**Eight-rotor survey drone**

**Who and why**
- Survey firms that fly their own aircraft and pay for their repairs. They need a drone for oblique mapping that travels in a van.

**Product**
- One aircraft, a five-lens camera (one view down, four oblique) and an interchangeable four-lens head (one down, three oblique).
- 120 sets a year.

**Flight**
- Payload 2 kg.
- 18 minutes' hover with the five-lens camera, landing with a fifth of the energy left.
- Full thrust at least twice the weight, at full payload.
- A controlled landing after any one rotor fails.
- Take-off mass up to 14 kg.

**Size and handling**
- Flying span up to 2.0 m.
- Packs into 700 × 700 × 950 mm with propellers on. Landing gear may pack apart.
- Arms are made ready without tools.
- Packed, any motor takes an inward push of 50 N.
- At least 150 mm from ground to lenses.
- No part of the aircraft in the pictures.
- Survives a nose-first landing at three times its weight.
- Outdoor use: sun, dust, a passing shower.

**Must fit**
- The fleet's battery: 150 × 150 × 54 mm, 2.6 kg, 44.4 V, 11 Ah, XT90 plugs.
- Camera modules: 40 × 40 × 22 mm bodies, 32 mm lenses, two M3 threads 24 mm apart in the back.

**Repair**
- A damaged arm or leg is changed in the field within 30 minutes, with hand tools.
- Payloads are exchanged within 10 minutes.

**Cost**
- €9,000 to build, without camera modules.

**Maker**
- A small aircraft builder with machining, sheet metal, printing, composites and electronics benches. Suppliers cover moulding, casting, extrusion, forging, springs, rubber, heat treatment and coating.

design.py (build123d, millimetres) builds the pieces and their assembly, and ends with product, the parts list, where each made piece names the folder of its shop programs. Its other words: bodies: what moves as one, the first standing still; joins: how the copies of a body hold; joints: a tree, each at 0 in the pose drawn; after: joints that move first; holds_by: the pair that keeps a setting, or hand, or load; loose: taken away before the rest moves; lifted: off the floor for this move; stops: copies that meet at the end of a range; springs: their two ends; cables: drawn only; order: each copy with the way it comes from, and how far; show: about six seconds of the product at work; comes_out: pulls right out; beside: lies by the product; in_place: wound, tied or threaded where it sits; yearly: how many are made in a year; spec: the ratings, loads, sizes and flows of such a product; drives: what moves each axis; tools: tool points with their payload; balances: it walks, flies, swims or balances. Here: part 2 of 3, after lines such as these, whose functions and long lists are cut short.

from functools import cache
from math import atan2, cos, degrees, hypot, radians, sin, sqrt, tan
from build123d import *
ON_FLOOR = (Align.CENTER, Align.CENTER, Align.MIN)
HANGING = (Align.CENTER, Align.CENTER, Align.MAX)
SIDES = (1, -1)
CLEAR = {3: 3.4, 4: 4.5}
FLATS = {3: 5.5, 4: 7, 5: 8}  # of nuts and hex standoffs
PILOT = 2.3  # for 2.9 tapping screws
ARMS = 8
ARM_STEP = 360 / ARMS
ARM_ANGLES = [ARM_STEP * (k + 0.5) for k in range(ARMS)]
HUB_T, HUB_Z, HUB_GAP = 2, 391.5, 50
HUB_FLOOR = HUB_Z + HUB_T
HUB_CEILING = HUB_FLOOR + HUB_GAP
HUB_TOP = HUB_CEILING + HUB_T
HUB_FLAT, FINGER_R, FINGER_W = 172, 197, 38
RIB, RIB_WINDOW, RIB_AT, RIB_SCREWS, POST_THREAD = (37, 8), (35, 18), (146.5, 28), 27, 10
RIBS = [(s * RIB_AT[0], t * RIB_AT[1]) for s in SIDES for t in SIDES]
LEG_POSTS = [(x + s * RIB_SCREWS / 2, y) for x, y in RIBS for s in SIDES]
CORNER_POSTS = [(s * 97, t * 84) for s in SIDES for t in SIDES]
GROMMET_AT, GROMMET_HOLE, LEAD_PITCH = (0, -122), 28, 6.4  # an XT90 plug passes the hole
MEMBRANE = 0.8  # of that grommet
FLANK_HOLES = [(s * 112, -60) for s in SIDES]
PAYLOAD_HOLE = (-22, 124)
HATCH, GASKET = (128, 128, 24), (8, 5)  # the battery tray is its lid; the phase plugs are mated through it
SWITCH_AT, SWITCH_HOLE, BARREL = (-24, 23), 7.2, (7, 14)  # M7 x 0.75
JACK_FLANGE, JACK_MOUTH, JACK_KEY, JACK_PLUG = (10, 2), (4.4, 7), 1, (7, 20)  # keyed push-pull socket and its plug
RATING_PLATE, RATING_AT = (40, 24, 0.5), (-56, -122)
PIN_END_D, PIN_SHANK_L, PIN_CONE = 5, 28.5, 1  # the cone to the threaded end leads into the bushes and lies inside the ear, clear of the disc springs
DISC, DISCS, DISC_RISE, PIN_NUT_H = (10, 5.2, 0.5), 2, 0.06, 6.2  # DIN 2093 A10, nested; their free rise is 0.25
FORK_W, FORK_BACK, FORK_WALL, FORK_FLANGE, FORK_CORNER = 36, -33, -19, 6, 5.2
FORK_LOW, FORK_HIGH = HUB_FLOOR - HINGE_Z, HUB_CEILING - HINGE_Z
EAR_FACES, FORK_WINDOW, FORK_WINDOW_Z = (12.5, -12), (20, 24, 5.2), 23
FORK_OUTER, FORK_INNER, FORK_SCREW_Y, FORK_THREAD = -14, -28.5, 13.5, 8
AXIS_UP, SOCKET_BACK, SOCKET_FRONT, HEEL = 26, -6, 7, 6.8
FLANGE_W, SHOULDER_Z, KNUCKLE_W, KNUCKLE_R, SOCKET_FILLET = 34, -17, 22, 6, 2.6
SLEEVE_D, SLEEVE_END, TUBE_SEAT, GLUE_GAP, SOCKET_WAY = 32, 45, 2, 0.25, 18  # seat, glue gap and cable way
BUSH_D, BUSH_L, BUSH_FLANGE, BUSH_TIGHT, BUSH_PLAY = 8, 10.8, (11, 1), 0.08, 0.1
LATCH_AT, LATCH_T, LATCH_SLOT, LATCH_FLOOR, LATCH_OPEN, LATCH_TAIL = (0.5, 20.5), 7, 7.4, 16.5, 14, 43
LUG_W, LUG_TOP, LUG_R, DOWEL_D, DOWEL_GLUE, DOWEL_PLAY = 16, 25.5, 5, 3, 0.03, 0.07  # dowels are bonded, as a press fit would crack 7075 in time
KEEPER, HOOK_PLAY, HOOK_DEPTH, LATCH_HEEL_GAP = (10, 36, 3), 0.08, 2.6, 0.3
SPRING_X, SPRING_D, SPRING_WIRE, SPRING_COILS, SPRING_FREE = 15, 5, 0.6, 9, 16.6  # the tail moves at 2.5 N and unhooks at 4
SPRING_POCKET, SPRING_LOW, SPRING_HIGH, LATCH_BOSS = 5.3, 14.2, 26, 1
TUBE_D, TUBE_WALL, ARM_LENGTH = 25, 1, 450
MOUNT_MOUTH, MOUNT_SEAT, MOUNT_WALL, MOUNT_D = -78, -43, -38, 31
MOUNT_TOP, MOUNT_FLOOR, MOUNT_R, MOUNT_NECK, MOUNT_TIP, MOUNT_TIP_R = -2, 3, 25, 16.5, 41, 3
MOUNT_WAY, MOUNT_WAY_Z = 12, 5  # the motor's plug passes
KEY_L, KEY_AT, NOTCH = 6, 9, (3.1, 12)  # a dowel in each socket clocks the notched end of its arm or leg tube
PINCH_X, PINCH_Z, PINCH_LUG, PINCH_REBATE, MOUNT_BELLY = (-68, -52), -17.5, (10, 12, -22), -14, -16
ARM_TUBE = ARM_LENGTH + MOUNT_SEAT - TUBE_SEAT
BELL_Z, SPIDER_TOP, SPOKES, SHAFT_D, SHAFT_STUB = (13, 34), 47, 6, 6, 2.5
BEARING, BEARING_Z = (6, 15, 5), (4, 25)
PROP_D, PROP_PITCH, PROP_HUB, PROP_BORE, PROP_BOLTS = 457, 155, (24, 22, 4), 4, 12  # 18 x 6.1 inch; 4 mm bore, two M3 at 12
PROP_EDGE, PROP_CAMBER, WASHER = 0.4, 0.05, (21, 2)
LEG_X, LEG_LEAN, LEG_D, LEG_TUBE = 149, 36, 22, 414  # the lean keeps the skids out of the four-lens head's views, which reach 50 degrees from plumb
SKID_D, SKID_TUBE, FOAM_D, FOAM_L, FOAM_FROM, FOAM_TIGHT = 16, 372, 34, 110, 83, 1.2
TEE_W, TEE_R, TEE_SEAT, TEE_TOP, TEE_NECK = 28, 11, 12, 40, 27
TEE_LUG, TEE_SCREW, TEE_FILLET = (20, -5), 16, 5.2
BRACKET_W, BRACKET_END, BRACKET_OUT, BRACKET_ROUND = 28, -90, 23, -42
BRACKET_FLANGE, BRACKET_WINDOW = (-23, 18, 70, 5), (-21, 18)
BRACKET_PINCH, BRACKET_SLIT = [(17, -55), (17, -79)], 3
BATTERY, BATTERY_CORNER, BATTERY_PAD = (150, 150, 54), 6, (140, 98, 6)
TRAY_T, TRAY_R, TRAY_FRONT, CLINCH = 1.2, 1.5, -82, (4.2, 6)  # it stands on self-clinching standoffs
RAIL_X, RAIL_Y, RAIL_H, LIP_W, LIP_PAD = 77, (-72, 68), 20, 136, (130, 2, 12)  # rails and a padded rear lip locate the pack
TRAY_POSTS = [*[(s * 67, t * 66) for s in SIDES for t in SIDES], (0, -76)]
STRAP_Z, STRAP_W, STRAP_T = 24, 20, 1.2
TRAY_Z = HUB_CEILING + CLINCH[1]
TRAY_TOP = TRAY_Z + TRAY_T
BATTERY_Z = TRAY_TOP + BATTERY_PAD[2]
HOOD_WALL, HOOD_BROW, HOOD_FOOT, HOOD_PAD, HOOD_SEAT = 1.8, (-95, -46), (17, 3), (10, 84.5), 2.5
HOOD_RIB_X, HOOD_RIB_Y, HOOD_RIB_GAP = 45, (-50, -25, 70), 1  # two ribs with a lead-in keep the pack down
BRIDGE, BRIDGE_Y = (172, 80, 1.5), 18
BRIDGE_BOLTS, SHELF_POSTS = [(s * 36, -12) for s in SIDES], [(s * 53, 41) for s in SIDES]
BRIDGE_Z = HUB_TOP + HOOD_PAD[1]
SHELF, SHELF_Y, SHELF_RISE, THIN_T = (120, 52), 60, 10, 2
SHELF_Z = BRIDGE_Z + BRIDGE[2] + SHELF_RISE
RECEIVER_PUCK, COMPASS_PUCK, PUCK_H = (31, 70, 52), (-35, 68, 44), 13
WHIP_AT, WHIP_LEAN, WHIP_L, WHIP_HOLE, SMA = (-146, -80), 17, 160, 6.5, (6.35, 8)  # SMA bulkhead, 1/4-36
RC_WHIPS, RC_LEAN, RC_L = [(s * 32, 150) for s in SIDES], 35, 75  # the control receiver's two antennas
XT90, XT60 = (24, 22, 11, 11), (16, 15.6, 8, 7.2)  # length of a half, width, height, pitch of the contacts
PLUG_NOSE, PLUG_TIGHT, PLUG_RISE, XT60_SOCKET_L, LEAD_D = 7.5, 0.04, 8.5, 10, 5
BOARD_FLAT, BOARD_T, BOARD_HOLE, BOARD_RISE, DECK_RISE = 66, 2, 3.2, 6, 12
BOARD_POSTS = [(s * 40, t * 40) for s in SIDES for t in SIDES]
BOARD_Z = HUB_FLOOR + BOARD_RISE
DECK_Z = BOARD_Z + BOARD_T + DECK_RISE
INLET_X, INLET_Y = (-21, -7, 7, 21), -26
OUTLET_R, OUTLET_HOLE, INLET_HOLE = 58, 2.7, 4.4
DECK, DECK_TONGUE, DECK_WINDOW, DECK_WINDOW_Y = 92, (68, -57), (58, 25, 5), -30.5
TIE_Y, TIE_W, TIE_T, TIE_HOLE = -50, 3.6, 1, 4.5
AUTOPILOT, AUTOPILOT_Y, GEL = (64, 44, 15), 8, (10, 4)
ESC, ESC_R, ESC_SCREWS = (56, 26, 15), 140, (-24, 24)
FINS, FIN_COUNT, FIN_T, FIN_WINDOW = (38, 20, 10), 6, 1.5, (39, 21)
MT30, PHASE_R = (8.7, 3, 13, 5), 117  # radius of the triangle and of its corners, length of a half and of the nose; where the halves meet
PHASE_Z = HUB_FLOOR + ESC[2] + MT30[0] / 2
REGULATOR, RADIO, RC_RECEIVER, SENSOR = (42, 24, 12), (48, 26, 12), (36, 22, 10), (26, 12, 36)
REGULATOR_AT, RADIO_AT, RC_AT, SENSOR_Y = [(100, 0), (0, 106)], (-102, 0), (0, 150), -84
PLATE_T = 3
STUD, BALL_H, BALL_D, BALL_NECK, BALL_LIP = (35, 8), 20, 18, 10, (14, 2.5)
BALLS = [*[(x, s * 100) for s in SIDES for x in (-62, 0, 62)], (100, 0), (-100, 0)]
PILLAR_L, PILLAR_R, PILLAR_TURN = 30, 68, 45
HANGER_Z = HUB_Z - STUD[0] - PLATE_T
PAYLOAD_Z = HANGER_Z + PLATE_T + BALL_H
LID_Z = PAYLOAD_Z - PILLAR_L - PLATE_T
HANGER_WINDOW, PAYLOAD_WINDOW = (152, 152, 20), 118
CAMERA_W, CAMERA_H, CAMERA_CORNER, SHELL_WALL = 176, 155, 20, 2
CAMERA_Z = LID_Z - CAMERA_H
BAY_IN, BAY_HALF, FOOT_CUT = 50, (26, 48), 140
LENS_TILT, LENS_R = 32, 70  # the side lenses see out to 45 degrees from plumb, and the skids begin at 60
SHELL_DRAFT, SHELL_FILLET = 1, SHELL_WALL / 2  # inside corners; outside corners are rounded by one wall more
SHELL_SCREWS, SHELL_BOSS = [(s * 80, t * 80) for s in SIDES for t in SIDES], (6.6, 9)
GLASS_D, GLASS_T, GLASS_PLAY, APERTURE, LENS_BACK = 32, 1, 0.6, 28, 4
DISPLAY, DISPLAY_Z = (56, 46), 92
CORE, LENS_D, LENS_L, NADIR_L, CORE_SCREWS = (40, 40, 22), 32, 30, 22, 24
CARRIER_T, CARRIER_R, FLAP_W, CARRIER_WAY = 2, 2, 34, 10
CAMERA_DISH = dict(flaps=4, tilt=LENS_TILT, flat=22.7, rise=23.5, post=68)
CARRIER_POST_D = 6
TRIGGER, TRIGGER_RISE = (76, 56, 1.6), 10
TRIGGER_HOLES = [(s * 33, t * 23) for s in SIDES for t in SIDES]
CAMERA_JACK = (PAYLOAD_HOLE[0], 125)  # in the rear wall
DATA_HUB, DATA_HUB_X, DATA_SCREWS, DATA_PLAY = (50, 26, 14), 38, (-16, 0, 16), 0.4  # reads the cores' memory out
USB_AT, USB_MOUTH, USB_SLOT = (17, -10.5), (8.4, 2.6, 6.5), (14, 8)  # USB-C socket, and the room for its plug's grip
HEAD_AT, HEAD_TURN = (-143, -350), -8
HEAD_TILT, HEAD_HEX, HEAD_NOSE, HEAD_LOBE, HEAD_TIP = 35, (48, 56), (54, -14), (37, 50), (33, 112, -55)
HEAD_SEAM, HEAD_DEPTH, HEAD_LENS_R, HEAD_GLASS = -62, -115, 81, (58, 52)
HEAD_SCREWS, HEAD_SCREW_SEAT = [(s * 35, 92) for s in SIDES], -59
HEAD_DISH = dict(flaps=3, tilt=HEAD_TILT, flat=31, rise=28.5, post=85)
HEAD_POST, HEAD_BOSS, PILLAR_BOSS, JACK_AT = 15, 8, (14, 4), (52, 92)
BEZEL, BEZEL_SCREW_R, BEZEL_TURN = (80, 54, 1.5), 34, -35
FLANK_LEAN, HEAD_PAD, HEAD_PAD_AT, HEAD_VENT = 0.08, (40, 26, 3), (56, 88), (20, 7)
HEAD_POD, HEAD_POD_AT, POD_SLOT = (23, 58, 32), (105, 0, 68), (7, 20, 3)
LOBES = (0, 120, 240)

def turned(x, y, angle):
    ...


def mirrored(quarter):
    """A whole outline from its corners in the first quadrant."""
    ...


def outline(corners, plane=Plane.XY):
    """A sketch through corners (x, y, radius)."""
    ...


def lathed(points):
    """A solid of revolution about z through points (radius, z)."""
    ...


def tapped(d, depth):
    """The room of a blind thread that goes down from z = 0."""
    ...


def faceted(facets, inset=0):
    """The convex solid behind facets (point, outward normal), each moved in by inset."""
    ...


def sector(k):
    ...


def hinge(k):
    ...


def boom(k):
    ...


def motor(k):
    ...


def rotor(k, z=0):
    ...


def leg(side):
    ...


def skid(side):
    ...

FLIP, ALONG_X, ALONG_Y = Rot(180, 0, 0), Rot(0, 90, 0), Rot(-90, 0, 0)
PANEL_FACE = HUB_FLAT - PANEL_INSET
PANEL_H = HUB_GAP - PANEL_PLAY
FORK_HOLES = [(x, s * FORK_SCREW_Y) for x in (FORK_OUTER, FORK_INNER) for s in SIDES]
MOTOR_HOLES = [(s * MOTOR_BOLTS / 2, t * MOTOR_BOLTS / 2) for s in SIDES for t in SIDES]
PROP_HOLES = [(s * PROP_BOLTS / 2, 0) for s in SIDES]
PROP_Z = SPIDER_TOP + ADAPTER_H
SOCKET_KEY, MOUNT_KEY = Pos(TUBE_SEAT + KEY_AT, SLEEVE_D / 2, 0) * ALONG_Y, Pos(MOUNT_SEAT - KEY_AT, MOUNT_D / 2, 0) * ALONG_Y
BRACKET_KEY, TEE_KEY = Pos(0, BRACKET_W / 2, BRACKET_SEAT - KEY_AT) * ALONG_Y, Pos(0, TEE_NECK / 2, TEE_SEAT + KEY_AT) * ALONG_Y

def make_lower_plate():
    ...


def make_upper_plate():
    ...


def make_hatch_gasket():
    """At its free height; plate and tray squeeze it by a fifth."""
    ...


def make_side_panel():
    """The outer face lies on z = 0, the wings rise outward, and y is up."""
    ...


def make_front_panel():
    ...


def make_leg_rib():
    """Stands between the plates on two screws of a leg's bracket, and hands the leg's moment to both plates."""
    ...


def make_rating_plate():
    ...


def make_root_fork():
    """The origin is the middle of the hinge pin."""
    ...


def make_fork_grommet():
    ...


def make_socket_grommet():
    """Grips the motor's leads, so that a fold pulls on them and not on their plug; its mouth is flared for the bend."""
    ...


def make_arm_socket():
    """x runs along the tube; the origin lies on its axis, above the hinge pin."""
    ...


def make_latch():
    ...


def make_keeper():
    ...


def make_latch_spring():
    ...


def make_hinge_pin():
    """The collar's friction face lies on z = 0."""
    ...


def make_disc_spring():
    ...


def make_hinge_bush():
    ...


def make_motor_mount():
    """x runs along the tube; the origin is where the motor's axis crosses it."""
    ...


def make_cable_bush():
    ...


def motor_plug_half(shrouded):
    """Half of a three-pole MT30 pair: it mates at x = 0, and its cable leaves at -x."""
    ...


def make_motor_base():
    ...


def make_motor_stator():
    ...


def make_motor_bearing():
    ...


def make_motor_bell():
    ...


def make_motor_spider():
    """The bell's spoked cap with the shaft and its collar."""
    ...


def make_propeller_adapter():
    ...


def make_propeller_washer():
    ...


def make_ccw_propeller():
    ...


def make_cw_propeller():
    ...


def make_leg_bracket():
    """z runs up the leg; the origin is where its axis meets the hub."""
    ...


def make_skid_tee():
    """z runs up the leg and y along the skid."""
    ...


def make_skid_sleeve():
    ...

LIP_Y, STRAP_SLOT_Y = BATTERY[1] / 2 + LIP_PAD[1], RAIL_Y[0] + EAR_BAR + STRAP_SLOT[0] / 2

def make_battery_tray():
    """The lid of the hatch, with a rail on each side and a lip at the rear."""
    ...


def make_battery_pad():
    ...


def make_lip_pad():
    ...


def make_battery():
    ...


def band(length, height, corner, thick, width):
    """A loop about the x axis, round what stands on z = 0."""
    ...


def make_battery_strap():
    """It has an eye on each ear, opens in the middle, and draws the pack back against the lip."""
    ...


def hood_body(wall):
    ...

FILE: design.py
def make_battery_hood():
    (pad, top), (start, full, end), low = HOOD_PAD, HOOD_RIB_Y, BATTERY_Z + BATTERY[2] + HOOD_RIB_GAP - HUB_TOP
    with BuildPart() as room:
        add(hood_body(HOOD_WALL))
        for s in SIDES:
            extrude(outline([(start, top, 0), (full, low, 10), (end, low, 0), (end, top, 0)], Plane.YZ.offset(s * HOOD_RIB_X)), HOOD_WALL / 2, both=True, mode=Mode.SUBTRACT)
    with BuildPart() as hood:
        add(hood_body(0))
        with BuildSketch():
            for x, y in CORNER_POSTS:
                SlotCenterPoint((x * 0.94, y * 0.94), (x, y), HOOD_FOOT[0])
        extrude(amount=HOOD_FOOT[1])
        with Locations(*[(x, y, top) for x, y in BRIDGE_BOLTS + SHELF_POSTS]):
            Cylinder(pad / 2, pad, align=HANGING)
        add(room.part, mode=Mode.SUBTRACT)
        split(bisect_by=Plane.XY, keep=Keep.TOP)
        brow = [(HOOD_BROW[0], HOOD_FOOT[1] + 4, 0), (HOOD_BROW[1], top + 2, 0), (-HUB_FLAT, top + 2, 0), (-HUB_FLAT, -1, 0), (HOOD_BROW[0], -1, 0)]
        extrude(outline(brow, Plane.YZ), HUB_FLAT, both=True, mode=Mode.SUBTRACT)
        with Locations(*[(x, y, HOOD_FOOT[1]) for x, y in CORNER_POSTS]):
            Hole(CLEAR[4] / 2, HOOD_FOOT[1])
        with Locations(*[(x, y, top) for x, y in BRIDGE_BOLTS + SHELF_POSTS]):
            Hole(CLEAR[3] / 2, pad)
        with Locations(*[(x, y, top - HOOD_SEAT) for x, y in BRIDGE_BOLTS + SHELF_POSTS]):
            Cylinder(3.6, pad, align=HANGING, mode=Mode.SUBTRACT)
    return hood.part


def make_antenna_bridge():
    with BuildPart() as bridge:
        with BuildSketch():
            with Locations((0, BRIDGE_Y)):
                RectangleRounded(*BRIDGE[:2], 10)
                with GridLocations(126, 26, 2, 2):
                    SlotOverall(32, 14, mode=Mode.SUBTRACT)
                with GridLocations(24, 24, 3, 2):
                    Circle(5, mode=Mode.SUBTRACT)
            with Locations(*BRIDGE_BOLTS, *SHELF_POSTS):
                Circle(CLEAR[3] / 2, mode=Mode.SUBTRACT)
        extrude(amount=BRIDGE[2])
    return bridge.part


def make_antenna_shelf():
    with BuildPart() as shelf:
        with BuildSketch():
            with Locations((0, SHELF_Y)):
                RectangleRounded(*SHELF, 7)
            with Locations(*SHELF_POSTS):
                Circle(CLEAR[3] / 2, mode=Mode.SUBTRACT)
        extrude(amount=THIN_T)
    return shelf.part


def make_puck(d):
    with BuildPart() as puck:
        Cylinder(d / 2, PUCK_H, align=ON_FLOOR)
        chamfer(puck.edges().group_by(Axis.Z)[-1], 4, 8)
        fillet(puck.edges().filter_by(GeomType.CIRCLE).group_by(Axis.Z)[1], 3)
    return puck.part


def make_whip_antenna(length, lean):
    with BuildPart() as whip:
        add(lathed([(0, SMA[1]), (SMA[0] / 2, SMA[1]), (SMA[0] / 2, 0), (5, 0), (5, -18), (0, -18)]))
        with Locations(Pos(0, 0, -18) * Rot(0, -lean, 0)):
            add(lathed([(0, 2), (4, 2), (4, -30), (2.8, 2 - length), (1.5, -length), (0, -length)]))
    return whip.part


def plug_section(size, inset=0):
    """Two round corners key the plug. As on every XT60 and XT90 they mark minus, and plus lies on the square side, at +y."""
    y, z = size[1] / 2 - inset, size[2] / 2 - inset
    return outline([(-y, -z, 3.5 - inset), (y, -z, 0.6), (y, z, 0.6), (-y, z, 3.5 - inset)], Plane.YZ)


def plug_half(size, length, shrouded):
    """Half of an XT90 or XT60 pair: it mates at x = 0, and its leads leave at -x."""
    with BuildPart() as half:
        extrude(plug_section(size), -length)
        extrude(plug_section(size, 0.9 if shrouded else 0.9 - PLUG_TIGHT / 2), PLUG_NOSE * (-1 if shrouded else 1), mode=Mode.SUBTRACT if shrouded else Mode.ADD)
        with Locations(*[(x - length, 0, s * size[2] / 2) for x in (3, 6) for s in SIDES]):
            Box(1.5, size[1] - 9, 1, mode=Mode.SUBTRACT)
        with Locations(*[(0, s * size[3] / 2) for s in SIDES]):
            Cylinder(size[3] * 0.24, 2 * size[0], rotation=(0, 90, 0), mode=Mode.SUBTRACT)
    return half.part


# Inside the hub
def make_power_board():
    with BuildPart() as board:
        with BuildSketch():
            RegularPolygon(BOARD_FLAT, ARMS, major_radius=False)
            with Locations(*BOARD_POSTS):
                Circle(BOARD_HOLE / 2, mode=Mode.SUBTRACT)
            with Locations(*[(x, INLET_Y) for x in INLET_X]):
                Circle(INLET_HOLE / 2, mode=Mode.SUBTRACT)
            with PolarLocations(OUTLET_R, ARMS, ARM_ANGLES[0]), Locations(*[(0, s * XT60[3] / 2) for s in SIDES]):
                Circle(OUTLET_HOLE / 2, mode=Mode.SUBTRACT)
        extrude(amount=BOARD_T)
    return board.part


TIE_X, TIE_SPAN = (INLET_X[2] + INLET_X[3]) / 2, INLET_X[3] - INLET_X[2] + LEAD_D


def make_avionics_deck():
    """The battery leads rise through the window, and are tied down on the tongue."""
    half, (width, front) = DECK / 2, DECK_TONGUE
    side = [(width / 2, front, 4), (width / 2, -half, 2), (half, -half, 6), (half, half, 6)]
    with BuildPart() as deck:
        extrude(outline([*side, *[(-x, y, r) for x, y, r in reversed(side)]]), THIN_T)
        with BuildSketch(), Locations((0, DECK_WINDOW_Y)):
            RectangleRounded(*DECK_WINDOW)
        extrude(amount=THIN_T, mode=Mode.SUBTRACT)
        with Locations(*BOARD_POSTS):
            Hole(CLEAR[3] / 2)
        with Locations(*[(s * TIE_X + t * (TIE_SPAN + TIE_T) / 2, TIE_Y) for s in SIDES for t in SIDES]):
            Hole(TIE_HOLE / 2)
    return deck.part


def make_lead_tie():
    return band(TIE_SPAN, LEAD_Z + LEAD_D / 2 - DECK_Z, LEAD_D / 2, TIE_T, TIE_W)


def make_speed_controller():
    with BuildPart() as case:
        Box(*ESC, align=ON_FLOOR)
        fillet(case.edges().filter_by(Axis.Z), 2)
        with GridLocations(1, (FINS[1] - FIN_T) / (FIN_COUNT - 1), 1, FIN_COUNT):
            Box(FINS[0], FIN_T, FINS[2], align=HANGING)
        with Locations(*[(x, 0, 0) for x in ESC_SCREWS]):
            Cylinder(1.5, 7, align=ON_FLOOR, mode=Mode.SUBTRACT)
    return case.part


def make_cased_unit(size):
    with BuildPart() as case:
        Box(*size, align=ON_FLOOR)
        fillet(case.edges().filter_by(Axis.Z), 3)
        chamfer(case.edges().group_by(Axis.Z)[-1], 1)
    return case.part


LEAD_Z = BOARD_Z + BOARD_T + 17


def make_current_sensor():
    with BuildPart() as sensor:
        add(make_cased_unit(SENSOR))
        with Locations((0, 0, LEAD_Z - HUB_FLOOR)):
            Cylinder(8, SENSOR[0], rotation=(90, 0, 0), mode=Mode.SUBTRACT)
    return sensor.part


def make_gel_damper():
    with BuildPart() as pad:
        Cylinder(GEL[0] / 2, GEL[1], align=ON_FLOOR)
    return pad.part


def make_lead_grommet():
    """Split, with a tight hole for each lead in its membrane. The leads tilt in it, and lie flat while the pack slides over them."""
    r, top = GROMMET_HOLE / 2, HUB_T + 1.5
    with BuildPart() as grommet:
        add(lathed([(r - 2, -1.5), (r + 2, -1.5), (r + 2, 0), (r, 0), (r, HUB_T), (r + 2, HUB_T), (r + 2, top), (0, top), (0, top - MEMBRANE), (r - 2, top - MEMBRANE)]))
        with GridLocations(LEAD_PITCH, LEAD_PITCH, 2, 2):
            Hole(LEAD_D / 2)
    return grommet.part


def make_arming_switch():
    return lathed([(0, -BARREL[1]), (BARREL[0] / 2, -BARREL[1]), (BARREL[0] / 2, 0), (5, 0), (5, 1.8), (3, 1.8), (3, 4), (0, 4)])


def make_panel_socket():
    (flange, high), (mouth, deep) = JACK_FLANGE, JACK_MOUTH
    with BuildPart() as socket:
        add(lathed([(0, -BARREL[1]), (BARREL[0] / 2, -BARREL[1]), (BARREL[0] / 2, 0), (flange / 2, 0), (flange / 2, high), (0, high)]))
        with Locations((0, 0, high)):
            Cylinder(mouth / 2, deep, align=HANGING, mode=Mode.SUBTRACT)
        with Locations((mouth / 2, 0, high)):
            Box(JACK_KEY, JACK_KEY, deep / 2, align=HANGING, mode=Mode.SUBTRACT)
    return socket.part


def make_panel_plug():
    """Its grip stands on z = 0, and the cable leaves its top."""
    (grip, length), nose, deep = JACK_PLUG, (JACK_MOUTH[0] + PLUG_TIGHT) / 2, JACK_MOUTH[1] - 0.5
    with BuildPart() as plug:
        add(lathed([(0, -deep), (nose - 0.3, -deep), (nose, 0.3 - deep), (nose, 0), (grip / 2, 0), (grip / 2, length - 6), (grip / 2 - 1, length), (0, length)]))
        with Locations((JACK_MOUTH[0] / 2, 0, 0)):
            Box(JACK_KEY - 0.2, JACK_KEY - 0.2, deep / 2, align=HANGING)
    return plug.part


# Five-lens camera
def lobed_edge(valley):
    """Corners of half of the front or rear edge, with a lobe for each ball."""
    return [(73, 112, 9), (51, 112, 9), (42, valley, 13), (20, valley, 13), (11, 112, 9)]


def pillars(turn=0):
    return [turned(PILLAR_R, 0, turn + a) for a in LOBES]


def make_hanger_plate():
    with BuildPart() as plate:
        extrude(outline(mirrored([(112, 11, 9), (96, 28, 15), (107, 80, 8), (104, 96, 8), (75, 96, 6), *lobed_edge(91)])), PLATE_T)
        with BuildSketch():
            RectangleRounded(*HANGER_WINDOW)
            for places, d in ((BALLS, BALL_NECK), (CORNER_POSTS, CLEAR[4])):
                with Locations(*places):
                    Circle(d / 2)
        extrude(amount=PLATE_T, mode=Mode.SUBTRACT)
    return plate.part


def make_payload_plate():
    with BuildPart() as plate:
        extrude(outline(mirrored([(112, 11, 9), (78, 26, 13), *lobed_edge(80)])), PLATE_T)
        Hole(PAYLOAD_WINDOW / 2)
        for places, d in ((BALLS, BALL_NECK), (pillars(PILLAR_TURN), CLEAR[4])):
            with Locations(*places):
                Hole(d / 2)
    return plate.part


def make_hanger_stud():
    with BuildPart() as stud:
        with BuildSketch():
            RegularPolygon(FLATS[4] / 2, 6, major_radius=False)
        extrude(amount=STUD[0])
        Cylinder(2, sum(STUD), align=ON_FLOOR)
        Cylinder(2, POST_THREAD, align=ON_FLOOR, mode=Mode.SUBTRACT)
    return stud.part


def dish_posts(dish):
    return [turned(dish["post"], 0, 360 / dish["flaps"] * k) for k in range(dish["flaps"])]


DATA_HUB_Y = CAMERA_W / 2 - SHELL_WALL - DATA_PLAY - DATA_HUB[1] / 2


def make_camera_lid():
    with BuildPart() as lid:
        with BuildSketch():
            RectangleRounded(CAMERA_W, CAMERA_W, 6)
        extrude(amount=PLATE_T)
        with Locations(*SHELL_SCREWS, *TRIGGER_HOLES, *dish_posts(CAMERA_DISH), *[(DATA_HUB_X + x, DATA_HUB_Y) for x in DATA_SCREWS]):
            Hole(CLEAR[3] / 2)
        with Locations(*pillars(PILLAR_TURN)):
            Hole(CLEAR[4] / 2)
    return lid.part


def make_data_hub():
    """It hangs from z = 0, and its socket looks along +y."""
    with BuildPart() as case:
        Box(*DATA_HUB, align=HANGING)
        fillet(case.edges().filter_by(Axis.Z), 2)
        with BuildSketch(Plane.XZ.offset(-DATA_HUB[1] / 2)), Locations(USB_AT):
            SlotOverall(*USB_MOUTH[:2])
        extrude(amount=USB_MOUTH[2], mode=Mode.SUBTRACT)
        with Locations(*[(x, 0) for x in DATA_SCREWS]):
            Hole(1.5, 6)
    return case.part


def make_damping_ball():
    lip, thick = BALL_LIP
    half = [(2.5, -PLATE_T - thick), (lip / 2 - 1.5, -PLATE_T - thick), (lip / 2, -PLATE_T), (BALL_NECK / 2, -PLATE_T), (BALL_NECK / 2, 0), (lip / 2, 0)]
    other = [(r, BALL_H - z) for r, z in half]
    with BuildPart() as ball:
        with BuildSketch(Plane.XZ):
            with BuildLine():
                Polyline(*other[::-1], *half)
                ThreePointArc(half[-1], (BALL_D / 2, BALL_H / 2), other[-1])
            make_face()
        revolve(axis=Axis.Z)
    return ball.part


def camera_lenses():
    """Where each line of sight leaves the shell, with z pointing inward: straight down, then the four oblique ones."""
    rise = (LENS_R - BAY_IN) * tan(radians(LENS_TILT))
    return [Pos(0, 0, 0), *[Rot(0, 0, 90 * k) * Pos(LENS_R, 0, rise) * Rot(0, -LENS_TILT, 0) for k in range(4)]]


def on_wall(turn, x, z):
    """A place on the shell's front wall, or turned by 180 degrees on its rear wall, with z pointing outward."""
    return Rot(0, 0, turn) * Pos(0, -CAMERA_W / 2, CAMERA_H) * Rot(90 + SHELL_DRAFT, 0, 0) * Pos(x, z - CAMERA_H)


def creases(body):
    """The edges between two flat faces, but for those of the rim."""
    flats = body.faces().filter_by(GeomType.PLANE).sort_by(Axis.Z)[:-1]
    edges = [edge for face in flats for edge in face.edges()]
    return [edge for k, edge in enumerate(edges) if any(edge.is_same(other) for other in edges[:k])]


def camera_body(inset):
    half, corner, lean = CAMERA_W / 2, CAMERA_W - CAMERA_CORNER, tan(radians(SHELL_DRAFT))
    walls = [((0, 0, 0), (0, 0, -1)), ((0, 0, CAMERA_H + 2 * inset), (0, 0, 1))]
    for a in range(0, 360, 90):
        for point, normal in (((half, 0, CAMERA_H), (1, 0, -lean)), ((corner / 2, corner / 2, CAMERA_H), (1, 1, -lean * sqrt(2))), ((FOOT_CUT / 2, FOOT_CUT / 2, 0), (1, 1, -0.5))):
            walls.append((Vector(point).rotate(Axis.Z, a), Vector(normal).rotate(Axis.Z, a)))
    flare = (BAY_HALF[1] - BAY_HALF[0]) / (half - BAY_IN)
    bay = faceted([((BAY_IN, 0, 0), (-sin(radians(LENS_TILT)), 0, cos(radians(LENS_TILT)))), *[((BAY_IN, s * BAY_HALF[0], 0), (-flare, s, 2 * lean)) for s in SIDES]], -inset)
    with BuildPart() as body:
        add(faceted(walls, inset))
        with PolarLocations(0, 4):
            add(bay, mode=Mode.SUBTRACT)
        fillet([e for e in creases(body.part) if e.is_interior], SHELL_FILLET + inset)
        fillet(creases(body.part), SHELL_FILLET + SHELL_WALL - inset)
    return body.part


def window_seat(glass, aperture):
    """The room for a glued pane and the opening behind it, inward from z = 0."""
    seat = (glass + GLASS_PLAY) / 2
    return lathed([(0, -1), (seat, -1), (seat, GLASS_T), (aperture / 2, GLASS_T), (aperture / 2, SHELL_WALL + 0.3), (0, SHELL_WALL + 0.3)])


def display_opening():
    with BuildSketch(Plane.XZ) as opening, Locations((0, DISPLAY_Z)):
        RectangleRounded(DISPLAY[0] + 0.6, DISPLAY[1] + 0.6, 2)
    return opening.sketch


def rear_openings():
    """For the payload's socket, and for a plug to reach the data hub."""
    with BuildSketch(Plane.XZ) as openings:
        with Locations(CAMERA_JACK):
            Circle(SWITCH_HOLE / 2 + 0.1)
        with Locations((DATA_HUB_X + USB_AT[0], CAMERA_H + USB_AT[1])):
            RectangleRounded(*USB_SLOT, 2)
    return openings.sketch


def camera_moulding():
    with BuildPart() as shell:
        add(camera_body(0))
        with BuildSketch(Plane.XY.offset(CAMERA_H)):
            for x, y in SHELL_SCREWS:
                SlotCenterPoint((x * 0.95, y * 0.95), (x, y), SHELL_BOSS[0])
        extrude(amount=-SHELL_BOSS[1], taper=SHELL_DRAFT)
        add(camera_body(SHELL_WALL), mode=Mode.SUBTRACT)
        with Locations(*[(x, y, CAMERA_H) for x, y in SHELL_SCREWS]):
            Hole(PILOT / 2, SHELL_BOSS[1])
        add(window_seat(GLASS_D, APERTURE), mode=Mode.SUBTRACT)
        extrude(display_opening(), CAMERA_W, mode=Mode.SUBTRACT)
        extrude(rear_openings(), -CAMERA_W, mode=Mode.SUBTRACT)
    return shell.part


def make_camera_shell():
    with BuildPart() as shell:
        add(camera_moulding())
        with Locations(*camera_lenses()[1:]):
            add(window_seat(GLASS_D, APERTURE), mode=Mode.SUBTRACT)
    return shell.part


def make_window(d):
    with BuildPart() as pane:
        Cylinder(d / 2, GLASS_T, align=ON_FLOOR)
    return pane.part


def make_status_display():
    with BuildPart() as display:
        with BuildSketch():
            RectangleRounded(*DISPLAY, 2)
        extrude(amount=SHELL_WALL)
        Box(DISPLAY[0] + 8, DISPLAY[1] + 8, 2.5, align=HANGING)
    return display.part


def make_camera_core(lens=LENS_L):
    """The back lies on z = 0, and the lens looks down."""
    with BuildPart() as core:
        Box(*CORE, align=HANGING)
        fillet(core.edges().filter_by(Axis.Z), 3)
        front = -CORE[2] - lens
        add(lathed([(0, -CORE[2]), (LENS_D / 2, -CORE[2]), (LENS_D / 2, front), (LENS_D / 2 - 3, front), (LENS_D / 2 - 6, front + 2), (0, front + 1)]))
        with Locations(*[(0, s * CORE_SCREWS / 2) for s in SIDES]):
            Hole(1.5, 6)
    return core.part


def core_seats(lenses):
    return [place * Pos(0, 0, LENS_BACK + LENS_L + CORE[2]) for place in lenses]


def dish_height(seat, dish):
    """The height of a carrier's middle, from the seat of an oblique core on its flap."""
    return seat.position.Z - (hypot(seat.position.X, seat.position.Y) - dish["flat"]) * tan(radians(dish["tilt"]))


def carrier(dish, seat):
    """A dish whose underside lies on z = 0: a flap rises for each oblique core, and ends in a tab for a post."""
    flat, tilt, rise = dish["flat"], radians(dish["tilt"]), dish["rise"]
    knee, shift, end = flat + rise / tan(tilt), CARRIER_T * tan(tilt / 2), dish["post"] + 6
    side = [(0, 0, 0), (flat, 0, CARRIER_R + CARRIER_T), (knee, rise, CARRIER_R), (end, rise, 0), (end, rise + CARRIER_T, 0),
            (knee - shift, rise + CARRIER_T, CARRIER_R + CARRIER_T), (flat - shift, CARRIER_T, CARRIER_R), (0, CARRIER_T, 0)]
    on_flap = Pos(0, 0, -dish_height(seat, dish)) * seat
    with BuildPart() as flap:
        extrude(outline(side, Plane.XZ), FLAP_W / 2, both=True)
        with Locations(*[on_flap * Pos(0, s * CORE_SCREWS / 2) for s in SIDES], (dish["post"], 0, rise)):
            Cylinder(CLEAR[3] / 2, 3 * CARRIER_T, mode=Mode.SUBTRACT)
    with BuildPart() as whole:
        with PolarLocations(0, dish["flaps"]):
            add(flap.part)
        Hole(CARRIER_WAY / 2)
        with Locations(*[(0, s * CORE_SCREWS / 2) for s in SIDES]):
            Hole(CLEAR[3] / 2)
    return whole.part


CAMERA_SEATS = core_seats(camera_lenses()[1:])
CARRIER_Z = dish_height(CAMERA_SEATS[0], CAMERA_DISH)
CARRIER_POST_L = CAMERA_H - CARRIER_Z - CAMERA_DISH["rise"] - CARRIER_T


def make_camera_carrier():
    return carrier(CAMERA_DISH, CAMERA_SEATS[0])


def make_carrier_post():
    with BuildPart() as post:
        Cylinder(CARRIER_POST_D / 2, CARRIER_POST_L, align=ON_FLOOR)
        chamfer(post.edges().filter_by(GeomType.CIRCLE), 0.3)
        with Locations(Pos(0, 0, CARRIER_POST_L), FLIP):
            add(tapped(3, FORK_THREAD), mode=Mode.SUBTRACT)
    return post.part


def make_trigger_board():
    with BuildPart() as board:
        with BuildSketch():
            Rectangle(*TRIGGER[:2])
            with Locations(*TRIGGER_HOLES):
                Circle(BOARD_HOLE / 2, mode=Mode.SUBTRACT)
        extrude(amount=TRIGGER[2])
    return board.part


# Four-lens head: it looks down its -z like the camera, and its first lobe points along +x
def lobe_facets():
    """Facets of one lobe, for a head whose front lies on z = 0."""
    s, c = sin(radians(HEAD_TILT)), cos(radians(HEAD_TILT))
    nose, (face, side), (corner, tip, deep) = (HEAD_NOSE[0], 0, -HEAD_NOSE[1]), HEAD_LOBE, HEAD_TIP
    facets = [(nose, (s, 0, -c)), ((0, 0, -HEAD_NOSE[1] - 2), (0, 0, -1)), ((tip, 0, -deep), (1, 0, 0.1)), ((-10, 0, 0), (-1, 0, 0)), ((0, 0, -HEAD_DEPTH), (0, 0, 1))]
    for t in SIDES:
        facets += [((0, t * side, -deep), (0, t, FLANK_LEAN)), ((tip, t * corner, -deep), (0.62, t * 0.78, 0.125)), ((nose[0], t * face, nose[2]), (s, t, -c))]
    return facets


def on_flank(side, x, depth):
    """A place on a flank of the second lobe, with z pointing outward."""
    y = side * (HEAD_LOBE[1] - FLANK_LEAN * (depth + HEAD_TIP[2]))
    return Rot(0, 0, LOBES[1]) * Location(Plane((x, y, depth), x_dir=(1, 0, 0), z_dir=(0, side, FLANK_LEAN)))


def head_body(inset):
    boss = [((0, 0, 0), (0, 0, -1)), ((0, 0, -HEAD_SEAM - 10), (0, 0, 1))]
    for a in range(0, 360, 60):
        boss += [((*turned(HEAD_HEX[0], 0, a), 0), (*turned(1, 0, a), -0.7)), ((*turned(HEAD_HEX[1], 0, a), 0), (*turned(1, 0, a), 0))]
    with BuildPart() as body:
        add(faceted(boss, inset))
        with PolarLocations(0, len(LOBES)):
            add(faceted(lobe_facets(), inset))
    return body.part


def head_lenses():
    depth = -HEAD_NOSE[1] + (HEAD_LENS_R - HEAD_NOSE[0]) * tan(radians(HEAD_TILT))
    return [Rot(0, 0, a) * Pos(HEAD_LENS_R, 0, depth) * Rot(0, -HEAD_TILT, 0) for a in LOBES]


HEAD_SEATS = core_seats(head_lenses())
HEAD_CARRIER_Z = dish_height(HEAD_SEATS[0], HEAD_DISH)
HEAD_FIXINGS = [turned(r, t, a) for a in LOBES for t, r in HEAD_SCREWS]
HEAD_POST_Z = HEAD_CARRIER_Z + HEAD_DISH["rise"] + CARRIER_T
HEAD_BOARD_Z = -HEAD_DEPTH - SHELL_WALL - HEAD_BOSS
BEZEL_HOLES = [turned(s * BEZEL_SCREW_R, 0, BEZEL_TURN) for s in SIDES]
POD_ROOF = Location(Plane((HEAD_POD_AT[0] + HEAD_POD[0], 0, HEAD_POD_AT[2] + SHELL_WALL + DATA_PLAY + DATA_HUB[1] / 2), x_dir=(0, -1, 0), z_dir=(1, 0, 0)))


@cache
def head_skin():
    """The hollow head with a column at each screw, before it is split at the seam."""
    with BuildPart() as room:
        add(head_body(SHELL_WALL))
        with Locations(*HEAD_FIXINGS):
            Cylinder(5.5, -HEAD_DEPTH, align=ON_FLOOR, mode=Mode.SUBTRACT)
    with BuildPart() as skin:
        add(head_body(0))
        add(room.part, mode=Mode.SUBTRACT)
    return skin.part


def make_head_shell():
    with BuildPart() as shell:
        add(head_skin())
        split(bisect_by=Plane.XY.offset(-HEAD_SEAM), keep=Keep.BOTTOM)
        add(window_seat(HEAD_GLASS[0], HEAD_GLASS[0] - 6), mode=Mode.SUBTRACT)
        with Locations(*head_lenses()):
            add(window_seat(HEAD_GLASS[1], HEAD_GLASS[1] - 6), mode=Mode.SUBTRACT)
        with Locations(*[Pos(x, y, 0) * FLIP for x, y in HEAD_FIXINGS]):
            CounterBoreHole(CLEAR[3] / 2, 3.3, -HEAD_SCREW_SEAT, -HEAD_SEAM)
        with Locations(*BEZEL_HOLES):
            Cylinder(3.6, HEAD_BOSS + SHELL_WALL, align=ON_FLOOR)
            Cylinder(PILOT / 2, HEAD_BOSS + SHELL_WALL, align=ON_FLOOR, mode=Mode.SUBTRACT)
    return shell.part


def make_head_bezel():
    with BuildPart() as bezel:
        Cylinder(BEZEL[0] / 2, BEZEL[2], align=ON_FLOOR)
        Hole(BEZEL[1] / 2)
        with Locations(*BEZEL_HOLES):
            Hole(CLEAR[3] / 2)
    return bezel.part


def make_head_back():
    with BuildPart() as back:
        add(head_skin())
        split(bisect_by=Plane.XY.offset(-HEAD_SEAM), keep=Keep.TOP)
        with Locations(*[Pos(x, y, -HEAD_SEAM) * FLIP for x, y in HEAD_FIXINGS]):
            Hole(PILOT / 2, 12)
        with Locations(*[(x, y, HEAD_BOARD_Z) for x, y in TRIGGER_HOLES]):
            Cylinder(3.6, HEAD_BOSS + 1, align=ON_FLOOR)
            Cylinder(PILOT / 2, HEAD_BOSS + 0.7, align=ON_FLOOR, mode=Mode.SUBTRACT)
        with Locations(*[(x, y, HEAD_POST_Z + HEAD_POST) for x, y in dish_posts(HEAD_DISH)]):
            Cylinder(5, -HEAD_DEPTH - HEAD_POST_Z - HEAD_POST, align=ON_FLOOR)
            Cylinder(CLEAR[3] / 2, -HEAD_DEPTH, align=ON_FLOOR, mode=Mode.SUBTRACT)
        with Locations(*[(x, y, -HEAD_DEPTH) for x, y in pillars()]):
            Cylinder(PILLAR_BOSS[0] / 2, PILLAR_BOSS[1], align=HANGING)
            Hole(CLEAR[4] / 2, PILLAR_BOSS[1])
        with Locations(on_flank(1, *JACK_AT)):
            Cylinder(SWITCH_HOLE / 2 + 0.1, 4 * SHELL_WALL, mode=Mode.SUBTRACT)
        # A raised pad on the second lobe has a vent
        with BuildSketch(Plane(on_flank(-1, *HEAD_PAD_AT)).offset(-SHELL_WALL / 2)):
            RectangleRounded(*HEAD_PAD[:2], 3)
        extrude(amount=HEAD_PAD[2] + SHELL_WALL / 2)
        with BuildSketch(Plane(on_flank(-1, *HEAD_PAD_AT))):
            SlotOverall(*HEAD_VENT)
        extrude(amount=HEAD_PAD[2], both=True, mode=Mode.SUBTRACT)
        # A pod on the first lobe holds the data hub, whose socket lies behind the slot in its front
        on_lobe, (high, wide, deep) = (Align.MIN, Align.CENTER, Align.MIN), HEAD_POD
        with Locations(HEAD_POD_AT):
            Box(*HEAD_POD, align=on_lobe)
            with Locations((-SHELL_WALL, 0, SHELL_WALL)):
                Box(high, wide - 2 * SHELL_WALL, deep - 2 * SHELL_WALL, align=on_lobe, mode=Mode.SUBTRACT)
            with Locations((POD_SLOT[0], SHELL_WALL + (POD_SLOT[1] - wide) / 2, 0)):
                Box(*POD_SLOT, align=on_lobe, mode=Mode.SUBTRACT)
        with Locations(*[POD_ROOF * Pos(x, 0) for x in DATA_SCREWS]):
            Hole(CLEAR[3] / 2, SHELL_WALL)
    return back.part


def make_head_carrier():
    return carrier(HEAD_DISH, HEAD_SEATS[0])


def head_place():
    (p, a), (q, b) = [(Vector(point), Vector(normal).normalized()) for point, normal in lobe_facets()[-3:-1]]
    edge = Plane(p, z_dir=a).intersect(Plane(q, z_dir=b))
    start, way = edge.position.rotate(Axis.Z, -LOBES[1]), edge.direction.rotate(Axis.Z, -LOBES[1])
    other = edge.position.rotate(Axis.Z, LOBES[1]), edge.direction.rotate(Axis.Z, LOBES[1])
    start, way = min((start, way), other, key=lambda e: e[0].X)
    lean = degrees(atan2(way.X / way.Z, 1))
    pose = Rot(0, 0, HEAD_TURN) * Rot(-lean, 0, 0) * Location(Plane((0, 0, 0), x_dir=(0, 0, 1), z_dir=(0, 1, 0)))
    return Pos(*HEAD_AT, -(pose * Pos(start)).position.Z) * pose


# Standard parts
def tube(d, wall, length):
    return lathed([(d / 2 - wall, 0), (d / 2, 0), (d / 2, length), (d / 2 - wall, length)])


def notched_tube(d, length):
    with BuildPart() as whole:
        add(tube(d, TUBE_WALL, length))
        with BuildSketch(Plane.XZ), Locations((0, 0), (0, length)):
            SlotOverall(2 * NOTCH[1], NOTCH[0], rotation=90)
        extrude(amount=-d, mode=Mode.SUBTRACT)
    return whole.part


def screw(head, d, length, key, socket):
    with BuildPart() as whole:
        add(lathed([(0, -length), (d / 2 - 0.35, -length), (d / 2, -length + 0.35), *head]))
        with BuildSketch(Plane.XY.offset(head[-1][1])):
            RegularPolygon(key / 2, 6, major_radius=False)
        extrude(amount=-socket, mode=Mode.SUBTRACT)
    return whole.part


@cache
def button_screw(d, length):
    r, h = 0.95 * d, 0.55 * d
    return screw([(d / 2, 0), (r, 0), (r, 0.15 * h), (0.8 * r, 0.65 * h), (0.48 * r, h), (0, h)], d, length, {3: 2, 4: 2.5}[d], 0.6 * h)


@cache
def cap_screw(d, length):
    r = {3: 2.75, 4: 3.5}[d]
    return screw([(d / 2, 0), (r, 0), (r, 0.9 * d), (0.9 * r, d), (0, d)], d, length, {3: 2.5, 4: 3}[d], 0.55 * d)


def tapping_screw(length):
    with BuildPart() as whole:
        add(lathed([(0, -length), (0.3, -length), (1.45, -length + 2.3), (1.45, 0), (2.75, 0), (2.75, 1.4), (1.8, 2.4), (0, 2.4)]))
        with Locations((0, 0, 2.4)), PolarLocations(0, 2, angular_range=180):
            Box(3, 0.7, 1.3, align=HANGING, mode=Mode.SUBTRACT)
    return whole.part


@cache
def standoff(length, flats=FLATS[3], thread=3):
    with BuildPart() as post:
        with BuildSketch():
            RegularPolygon(flats / 2, 6, major_radius=False)
            Circle(thread / 2, mode=Mode.SUBTRACT)
        extrude(amount=length)
    return post.part

def make_dowel(length):
    r = DOWEL_D / 2
    return lathed([(0, 0), (r - 0.3, 0), (r, 0.3), (r, length - 0.3), (r - 0.3, length), (0, length)])


def plug_place(point, way, face):
    """A plug that mates at point, pointing along way, with its broad side toward face."""
    way = Vector(way).normalized()
    return Location(Plane(point, x_dir=way, z_dir=Vector(face) - way * way.dot(Vector(face))))


ALL = range(ARMS)
CAMERA, HEAD = Pos(0, 0, CAMERA_Z), head_place()
PANELS = [Rot(0, 0, ARM_STEP * k) * Pos(0, -PANEL_FACE, HUB_FLOOR + PANEL_H / 2) * Rot(90, 0, 0) for k in ALL]
SWITCH = PANELS[0] * Pos(SWITCH_AT[0], SWITCH_AT[1] - PANEL_H / 2)
PINS = [hinge(k) * Rot(90, 0, 0) for k in ALL]
LATCHES = [boom(k) * Pos(LATCH_AT[0], 0, LATCH_AT[1]) for k in ALL]
NADIR = CAMERA * Pos(0, 0, CARRIER_Z)
CORES = [*[CAMERA * s for s in CAMERA_SEATS], HEAD * Pos(0, 0, HEAD_CARRIER_Z), *[HEAD * s for s in HEAD_SEATS]]
TRIGGERS = [Pos(0, 0, LID_Z - TRIGGER_RISE) * FLIP, HEAD * Pos(0, 0, HEAD_BOARD_Z) * FLIP]
JACK = HEAD * on_flank(1, *JACK_AT)
SOCKETS = [*[Pos(x, y, HUB_TOP) for x, y in FLANK_HOLES], Pos(*PAYLOAD_HOLE, HUB_Z) * FLIP, CAMERA * on_wall(180, -CAMERA_JACK[0], CAMERA_JACK[1])]
DATA_HUBS = [Pos(DATA_HUB_X, DATA_HUB_Y, LID_Z), HEAD * POD_ROOF * Pos(0, 0, -SHELL_WALL)]
PILLAR_FEET = [*[Pos(x, y, LID_Z + PLATE_T) for x, y in pillars(PILLAR_TURN)], *[HEAD * Pos(x, y, -HEAD_DEPTH) for x, y in pillars()]]
PAIRS = [plug_place((52, -124, 505), (0.84, 0.3, 0.42), (0, -1, 0.3)), plug_place((32, -86, BATTERY_Z + BATTERY[2] + PLUG_RISE), (0, 1, 0), (0, 0, -1))]
CHARGE_PLUG = plug_place((-32, -112, 469), (-0.94, 0, -0.34), (0, -1, 0.3))
PILOT_Z = DECK_Z + THIN_T + GEL[1]
PLUG_Z = BOARD_Z + BOARD_T + XT60[2] / 2

if __name__ == "__main__":
    fork, socket, latch, keeper, spring = make_root_fork(), make_arm_socket(), make_latch(), make_keeper(), make_latch_spring()
    pin, disc, bush, fork_grommet, socket_grommet = make_hinge_pin(), make_disc_spring(), make_hinge_bush(), make_fork_grommet(), make_socket_grommet()
    dowel, key = make_dowel(LUG_W), make_dowel(KEY_L)
    arm_tube, leg_tube, skid_tube = notched_tube(TUBE_D, ARM_TUBE), notched_tube(LEG_D, LEG_TUBE), tube(SKID_D, TUBE_WALL, SKID_TUBE)
    mount, base, stator, bearing = make_motor_mount(), make_motor_base(), make_motor_stator(), make_motor_bearing()
    bell, spider, adapter, washer = make_motor_bell(), make_motor_spider(), make_propeller_adapter(), make_propeller_washer()
    clockwise, anticlockwise, cable_bush = make_cw_propeller(), make_ccw_propeller(), make_cable_bush()
    panel, rib, controller, controller_plug = make_side_panel(), make_leg_rib(), make_speed_controller(), plug_half(XT60, XT60[0], True)
    phase_socket, phase_plug, panel_socket, panel_plug = motor_plug_half(False), motor_plug_half(True), make_panel_socket(), make_panel_plug()
    bracket, tee, sleeve = make_leg_bracket(), make_skid_tee(), make_skid_sleeve()
    hub_plug, battery_plug, controller_socket = plug_half(XT90, XT90[0], True), plug_half(XT90, XT90[0], False), plug_half(XT60, XT60_SOCKET_L, False)
    gel, rc_whip, clinch = make_gel_damper(), make_whip_antenna(RC_L, RC_LEAN), tube(CLINCH[0], (CLINCH[0] - 3) / 2, CLINCH[1])
    board_spacer, stud, ball, carrier_post = tube(7, 1.9, BOARD_RISE), make_hanger_stud(), make_damping_ball(), make_carrier_post()
    core, window, head_window, trigger = make_camera_core(), make_window(GLASS_D), make_window(HEAD_GLASS[1]), make_trigger_board()
    data_hub, shell_screw = make_data_hub(), tapping_screw(9.5)
    assembly = Compound(children=[
        Pos(0, 0, HUB_Z) * make_lower_plate(),  # Lower plate-1
        Pos(0, 0, HUB_CEILING) * make_upper_plate(),  # Upper plate-1
        PANELS[0] * make_front_panel(),  # Front panel-1
        *[place * panel for place in PANELS[1:]],  # Side panel
        SWITCH * make_arming_switch(),  # Arming switch-1
        Pos(*RATING_AT, HUB_TOP) * make_rating_plate(),  # Rating plate-1
        *[Pos(x, y, HUB_FLOOR) * standoff(HUB_GAP, FLATS[4], 4) for x, y in CORNER_POSTS],  # Hub post
        *[Pos(x, y, HUB_FLOOR) * rib for x, y in RIBS],  # Leg rib
        *[Pos(x, y, HUB_TOP) * button_screw(4, 10) for x, y in LEG_POSTS],  # Post screw, thread lock
        *[hinge(k) * fork for k in ALL],  # Root fork
        *[hinge(k) * Pos(FORK_WALL, 0, FORK_WINDOW_Z) * fork_grommet for k in ALL],  # Fork grommet
        *[hinge(k) * Pos(x, y, FORK_LOW - HUB_T) * FLIP * button_screw(3, 8) for k in ALL for x, y in FORK_HOLES],  # Fork screw, thread lock
        *[hinge(k) * Pos(x, y, FORK_HIGH + HUB_T) * button_screw(3, 8) for k in ALL for x, y in FORK_HOLES[2:]],  # Fork screw, thread lock
        *[hinge(k) * Pos(FORK_OUTER, 0, FORK_HIGH + HUB_T) * keeper for k in ALL],  # Keeper
        *[hinge(k) * Pos(x, y, FORK_HIGH + HUB_T + KEEPER[2]) * button_screw(3, 12) for k in ALL for x, y in FORK_HOLES[:2]],  # Keeper screw, thread lock
        *[place * Pos(0, 0, -KNUCKLE_W / 2 - BUSH_FLANGE[1]) * pin for place in PINS],  # Hinge pin
        *[place * Pos(0, 0, FORK_W / 2 + n * DISC[2]) * disc for place in PINS for n in range(DISCS)],  # Disc spring
        *[place * Pos(0, 0, FORK_W / 2 + DISCS * DISC[2] + DISC_RISE) * standoff(PIN_NUT_H, FLATS[5], PIN_END_D) for place in PINS],  # Pin nut
        *[boom(k) * socket for k in ALL],  # Arm socket
        *[hinge(k) * Rot(s * 90, 0, 0) * Pos(0, 0, -KNUCKLE_W / 2) * bush for k in ALL for s in SIDES],  # Hinge bush
        *[place * Rot(90, 0, 0) * latch for place in LATCHES],  # Latch
        *[place * ALONG_Y * Pos(0, 0, -LUG_W / 2) * dowel for place in LATCHES],  # Latch dowel
        *[boom(k) * Pos(LATCH_AT[0] + SPRING_X, 0, SPRING_LOW) * spring for k in ALL],  # Latch spring
        *[boom(k) * Pos(TUBE_SEAT, 0, 0) * ALONG_X * arm_tube for k in ALL],  # Arm tube
        *[boom(k) * place * FLIP * key for k in ALL for place in (SOCKET_KEY, Pos(ARM_LENGTH, 0, 0) * MOUNT_KEY)],  # Arm key
        *[boom(k) * Pos(SOCKET_BACK, 0, 0) * ALONG_X * socket_grommet for k in ALL],  # Socket grommet
        *[boom(k) * Pos(ARM_LENGTH, 0, 0) * mount for k in ALL],  # Motor mount
        *[boom(k) * Pos(ARM_LENGTH + x, -PINCH_LUG[1] / 2, PINCH_Z) * Rot(90, 0, 0) * cap_screw(3, 12) for k in ALL for x in PINCH_X],  # Pinch screw, thread lock
        *[boom(k) * Pos(ARM_LENGTH + MOUNT_WALL, 0, MOUNT_WAY_Z) * ALONG_X * cable_bush for k in ALL],  # Cable grommet
        *[sector(k) * Pos(PHASE_R, 0, PHASE_Z) * Rot(0, 0, 180) * phase_socket for k in ALL],  # Phase socket
        *[sector(k) * Pos(PHASE_R, 0, PHASE_Z) * phase_plug for k in ALL],  # Phase plug
        *[motor(k) * base for k in ALL],  # Motor base
        *[motor(k) * stator for k in ALL],  # Motor stator
        *[motor(k) * Pos(0, 0, z) * bearing for k in ALL for z in BEARING_Z],  # Motor bearing
        *[rotor(k) * bell for k in ALL],  # Motor bell
        *[rotor(k) * spider for k in ALL],  # Motor spider
        *[motor(k) * Pos(x, y, -MOUNT_FLOOR) * FLIP * button_screw(4, 10) for k in ALL for x, y in MOTOR_HOLES],  # Motor screw, thread lock
        *[rotor(k, SPIDER_TOP) * adapter for k in ALL[::2]],  # Red adapter
        *[rotor(k, SPIDER_TOP) * adapter for k in ALL[1::2]],  # Silver adapter
        *[rotor(k, PROP_Z) * clockwise for k in ALL[::2]],  # CW propeller
        *[rotor(k, PROP_Z) * anticlockwise for k in ALL[1::2]],  # CCW propeller
        *[rotor(k, PROP_Z + PROP_HUB[2]) * washer for k in ALL],  # Propeller washer
        *[rotor(k, PROP_Z + PROP_HUB[2] + WASHER[1]) * Pos(x, y) * button_screw(3, 30) for k in ALL for x, y in PROP_HOLES],  # Propeller screw, thread lock
        *[leg(s) * bracket for s in SIDES],  # Leg bracket
        *[Pos(x, y, HUB_Z - BRACKET_FLANGE[3]) * FLIP * cap_screw(4, 16) for x, y in LEG_POSTS],  # Bracket screw, thread lock
        *[leg(s) * Pos(x, -BRACKET_W / 2, z) * Rot(90, 0, 0) * cap_screw(4, 25) for s in SIDES for x, z in BRACKET_PINCH],  # Leg screw
        *[skid(s) * Pos(0, 0, TEE_SEAT) * leg_tube for s in SIDES],  # Leg tube
        *[skid(s) * tee for s in SIDES],  # Skid tee
        *[place * FLIP * key for s in SIDES for place in (leg(s) * BRACKET_KEY, skid(s) * TEE_KEY)],  # Leg key
        *[skid(s) * Pos(TEE_SCREW, 0, TEE_LUG[1]) * FLIP * cap_screw(3, 12) for s in SIDES],  # Tee screw, thread lock
        *[skid(s) * ALONG_Y * Pos(0, 0, -SKID_TUBE / 2) * skid_tube for s in SIDES],  # Skid tube
        *[skid(s) * Rot(t * 90, 0, 0) * Pos(0, 0, FOAM_FROM) * sleeve for s in SIDES for t in SIDES],  # Skid sleeve
        *[sector(k) * Pos(ESC_R, 0, HUB_FLOOR) * controller for k in ALL],  # Speed controller
        *[sector(k) * Pos(ESC_R + x, 0, HUB_Z) * FLIP * button_screw(3, 8) for k in ALL for x in ESC_SCREWS],  # Controller screw, thread lock
        *[Pos(x, y, HUB_FLOOR) * board_spacer for x, y in BOARD_POSTS],  # Board spacer
        Pos(0, 0, BOARD_Z) * make_power_board(),  # Power board-1
        *[sector(k) * Pos(BOARD_FLAT, 0, PLUG_Z) * controller_socket for k in ALL],  # Controller socket
        *[sector(k) * Pos(BOARD_FLAT, 0, PLUG_Z) * Rot(0, 180, 0) * controller_plug for k in ALL],  # Controller plug
        *[Pos(x, y, BOARD_Z + BOARD_T) * standoff(DECK_RISE) for x, y in BOARD_POSTS],  # Deck standoff
        *[Pos(x, y, HUB_Z) * FLIP * button_screw(3, 16) for x, y in BOARD_POSTS],  # Stack screw, thread lock
        Pos(0, 0, DECK_Z) * make_avionics_deck(),  # Avionics deck-1
        *[Pos(s * TIE_X, TIE_Y, DECK_Z) * Rot(0, 0, 90) * make_lead_tie() for s in SIDES],  # Lead tie
        *[Pos(x, y, DECK_Z + THIN_T) * button_screw(3, 6) for x, y in BOARD_POSTS],  # Deck screw, thread lock
        *[Pos(s * (AUTOPILOT[0] / 2 - 7), AUTOPILOT_Y + t * (AUTOPILOT[1] / 2 - 7), DECK_Z + THIN_T) * gel for s in SIDES for t in SIDES],  # Gel damper
        Pos(0, AUTOPILOT_Y, PILOT_Z) * make_cased_unit(AUTOPILOT),  # Flight controller-1
        Pos(*REGULATOR_AT[0], HUB_FLOOR) * make_cased_unit(REGULATOR),  # Avionics regulator-1
        Pos(*REGULATOR_AT[1], HUB_FLOOR) * Rot(0, 0, 90) * make_cased_unit(REGULATOR),  # Payload regulator-1
        Pos(*RADIO_AT, HUB_FLOOR) * make_cased_unit(RADIO),  # Telemetry radio-1
        Pos(*RC_AT, HUB_FLOOR) * make_cased_unit(RC_RECEIVER),  # Control receiver-1
        Pos(0, SENSOR_Y, HUB_FLOOR) * make_current_sensor(),  # Current sensor-1
        Pos(*WHIP_AT, HUB_Z) * make_whip_antenna(WHIP_L, WHIP_LEAN),  # Whip antenna-1
        *[Pos(x, y, HUB_Z) * Rot(0, 0, 90 - 90 * s) * rc_whip for s, (x, y) in zip(SIDES, RC_WHIPS)],  # Control antenna
        *[Pos(x, y, HUB_FLOOR) * standoff(2, 8, SMA[0]) for x, y in (WHIP_AT, *RC_WHIPS)],  # Antenna nut
        Pos(*GROMMET_AT, HUB_CEILING) * make_lead_grommet(),  # Lead grommet-1
        *[place * panel_socket for place in SOCKETS],  # Panel socket
        *[place * Pos(0, 0, JACK_FLANGE[1]) * panel_plug for place in SOCKETS],  # Panel plug
        *[Pos(x, y, HUB_CEILING) * clinch for x, y in TRAY_POSTS],  # Tray standoff
        Pos(0, 0, (HUB_TOP + TRAY_Z - GASKET[1]) / 2) * make_hatch_gasket(),  # Hatch gasket-1
        Pos(0, 0, TRAY_Z) * make_battery_tray(),  # Battery tray-1
        *[Pos(x, y, TRAY_TOP) * button_screw(3, 6) for x, y in TRAY_POSTS],  # Tray screw, thread lock
        Pos(0, 0, TRAY_TOP) * make_battery_pad(),  # Battery pad-1
        Pos(0, LIP_Y, TRAY_Z + RAIL_H) * make_lip_pad(),  # Lip pad-1
        Pos(0, 0, BATTERY_Z) * make_battery(),  # Battery-1
        Pos(0, 0, TRAY_Z + STRAP_Z) * make_battery_strap(),  # Battery strap-1
        *[place * hub_plug for place in PAIRS],  # Hub plug
        *[place * battery_plug for place in (*[p * Rot(0, 180, 0) for p in PAIRS], CHARGE_PLUG)],  # Battery plug
        Pos(0, 0, HUB_TOP) * make_battery_hood(),  # Battery hood-1
        *[Pos(x, y, HUB_TOP + HOOD_FOOT[1]) * button_screw(4, 12) for x, y in CORNER_POSTS],  # Hood screw, thread lock
        Pos(0, 0, BRIDGE_Z) * make_antenna_bridge(),  # Antenna bridge-1
        *[Pos(x, y, BRIDGE_Z - HOOD_SEAT) * FLIP * button_screw(3, 8) for x, y in BRIDGE_BOLTS + SHELF_POSTS],  # Bridge screw, thread lock
        *[Pos(x, y, BRIDGE_Z + BRIDGE[2]) * standoff(4) for x, y in BRIDGE_BOLTS],  # Bridge nut
        *[Pos(x, y, BRIDGE_Z + BRIDGE[2]) * standoff(SHELF_RISE) for x, y in SHELF_POSTS],  # Shelf standoff
        Pos(0, 0, SHELF_Z) * make_antenna_shelf(),  # Antenna shelf-1
        *[Pos(x, y, SHELF_Z + THIN_T) * button_screw(3, 6) for x, y in SHELF_POSTS],  # Shelf screw, thread lock
        Pos(*RECEIVER_PUCK[:2], SHELF_Z + THIN_T) * make_puck(RECEIVER_PUCK[2]),  # Satellite receiver-1
        Pos(*COMPASS_PUCK[:2], SHELF_Z + THIN_T) * make_puck(COMPASS_PUCK[2]),  # Compass-1
        *[Pos(x, y, HUB_Z - STUD[0]) * stud for x, y in CORNER_POSTS],  # Hanger stud
        Pos(0, 0, HANGER_Z) * make_hanger_plate(),  # Hanger plate-1
        *[Pos(x, y, HANGER_Z) * FLIP * cap_screw(4, 10) for x, y in CORNER_POSTS],  # Hanger screw, thread lock
        *[Pos(x, y, HANGER_Z + PLATE_T) * ball for x, y in BALLS],  # Damping ball
        Pos(0, 0, PAYLOAD_Z) * make_payload_plate(),  # Payload plate-1
        *[place * standoff(PILLAR_L, FLATS[4], 4) for place in PILLAR_FEET],  # Payload pillar
        *[place * FLIP * Pos(0, 0, wall) * button_screw(4, 10) for place, wall in zip(PILLAR_FEET, [PLATE_T] * 3 + [PILLAR_BOSS[1]] * 3)],  # Pillar screw, thread lock
        *[Pos(x, y, PAYLOAD_Z + PLATE_T) * button_screw(4, 10) for x, y in pillars(PILLAR_TURN)],  # Payload screw, thread lock
        Pos(0, 0, LID_Z) * make_camera_lid(),  # Camera lid-1
        CAMERA * make_camera_shell(),  # Camera shell-1
        *[Pos(x, y, LID_Z + PLATE_T) * shell_screw for x, y in SHELL_SCREWS],  # Shell screw
        *[CAMERA * place * window for place in camera_lenses()],  # Camera window
        CAMERA * on_wall(0, 0, DISPLAY_Z) * Pos(0, 0, -SHELL_WALL) * make_status_display(),  # Status display-1
        *[place * data_hub for place in DATA_HUBS],  # Data hub
        *[DATA_HUBS[0] * Pos(x, 0, PLATE_T) * button_screw(3, 8) for x in DATA_SCREWS],  # Data hub screw, thread lock
        *[DATA_HUBS[1] * Pos(x, 0, SHELL_WALL) * button_screw(3, 6) for x in DATA_SCREWS],  # Pod screw, thread lock
        NADIR * make_camera_carrier(),  # Camera carrier-1
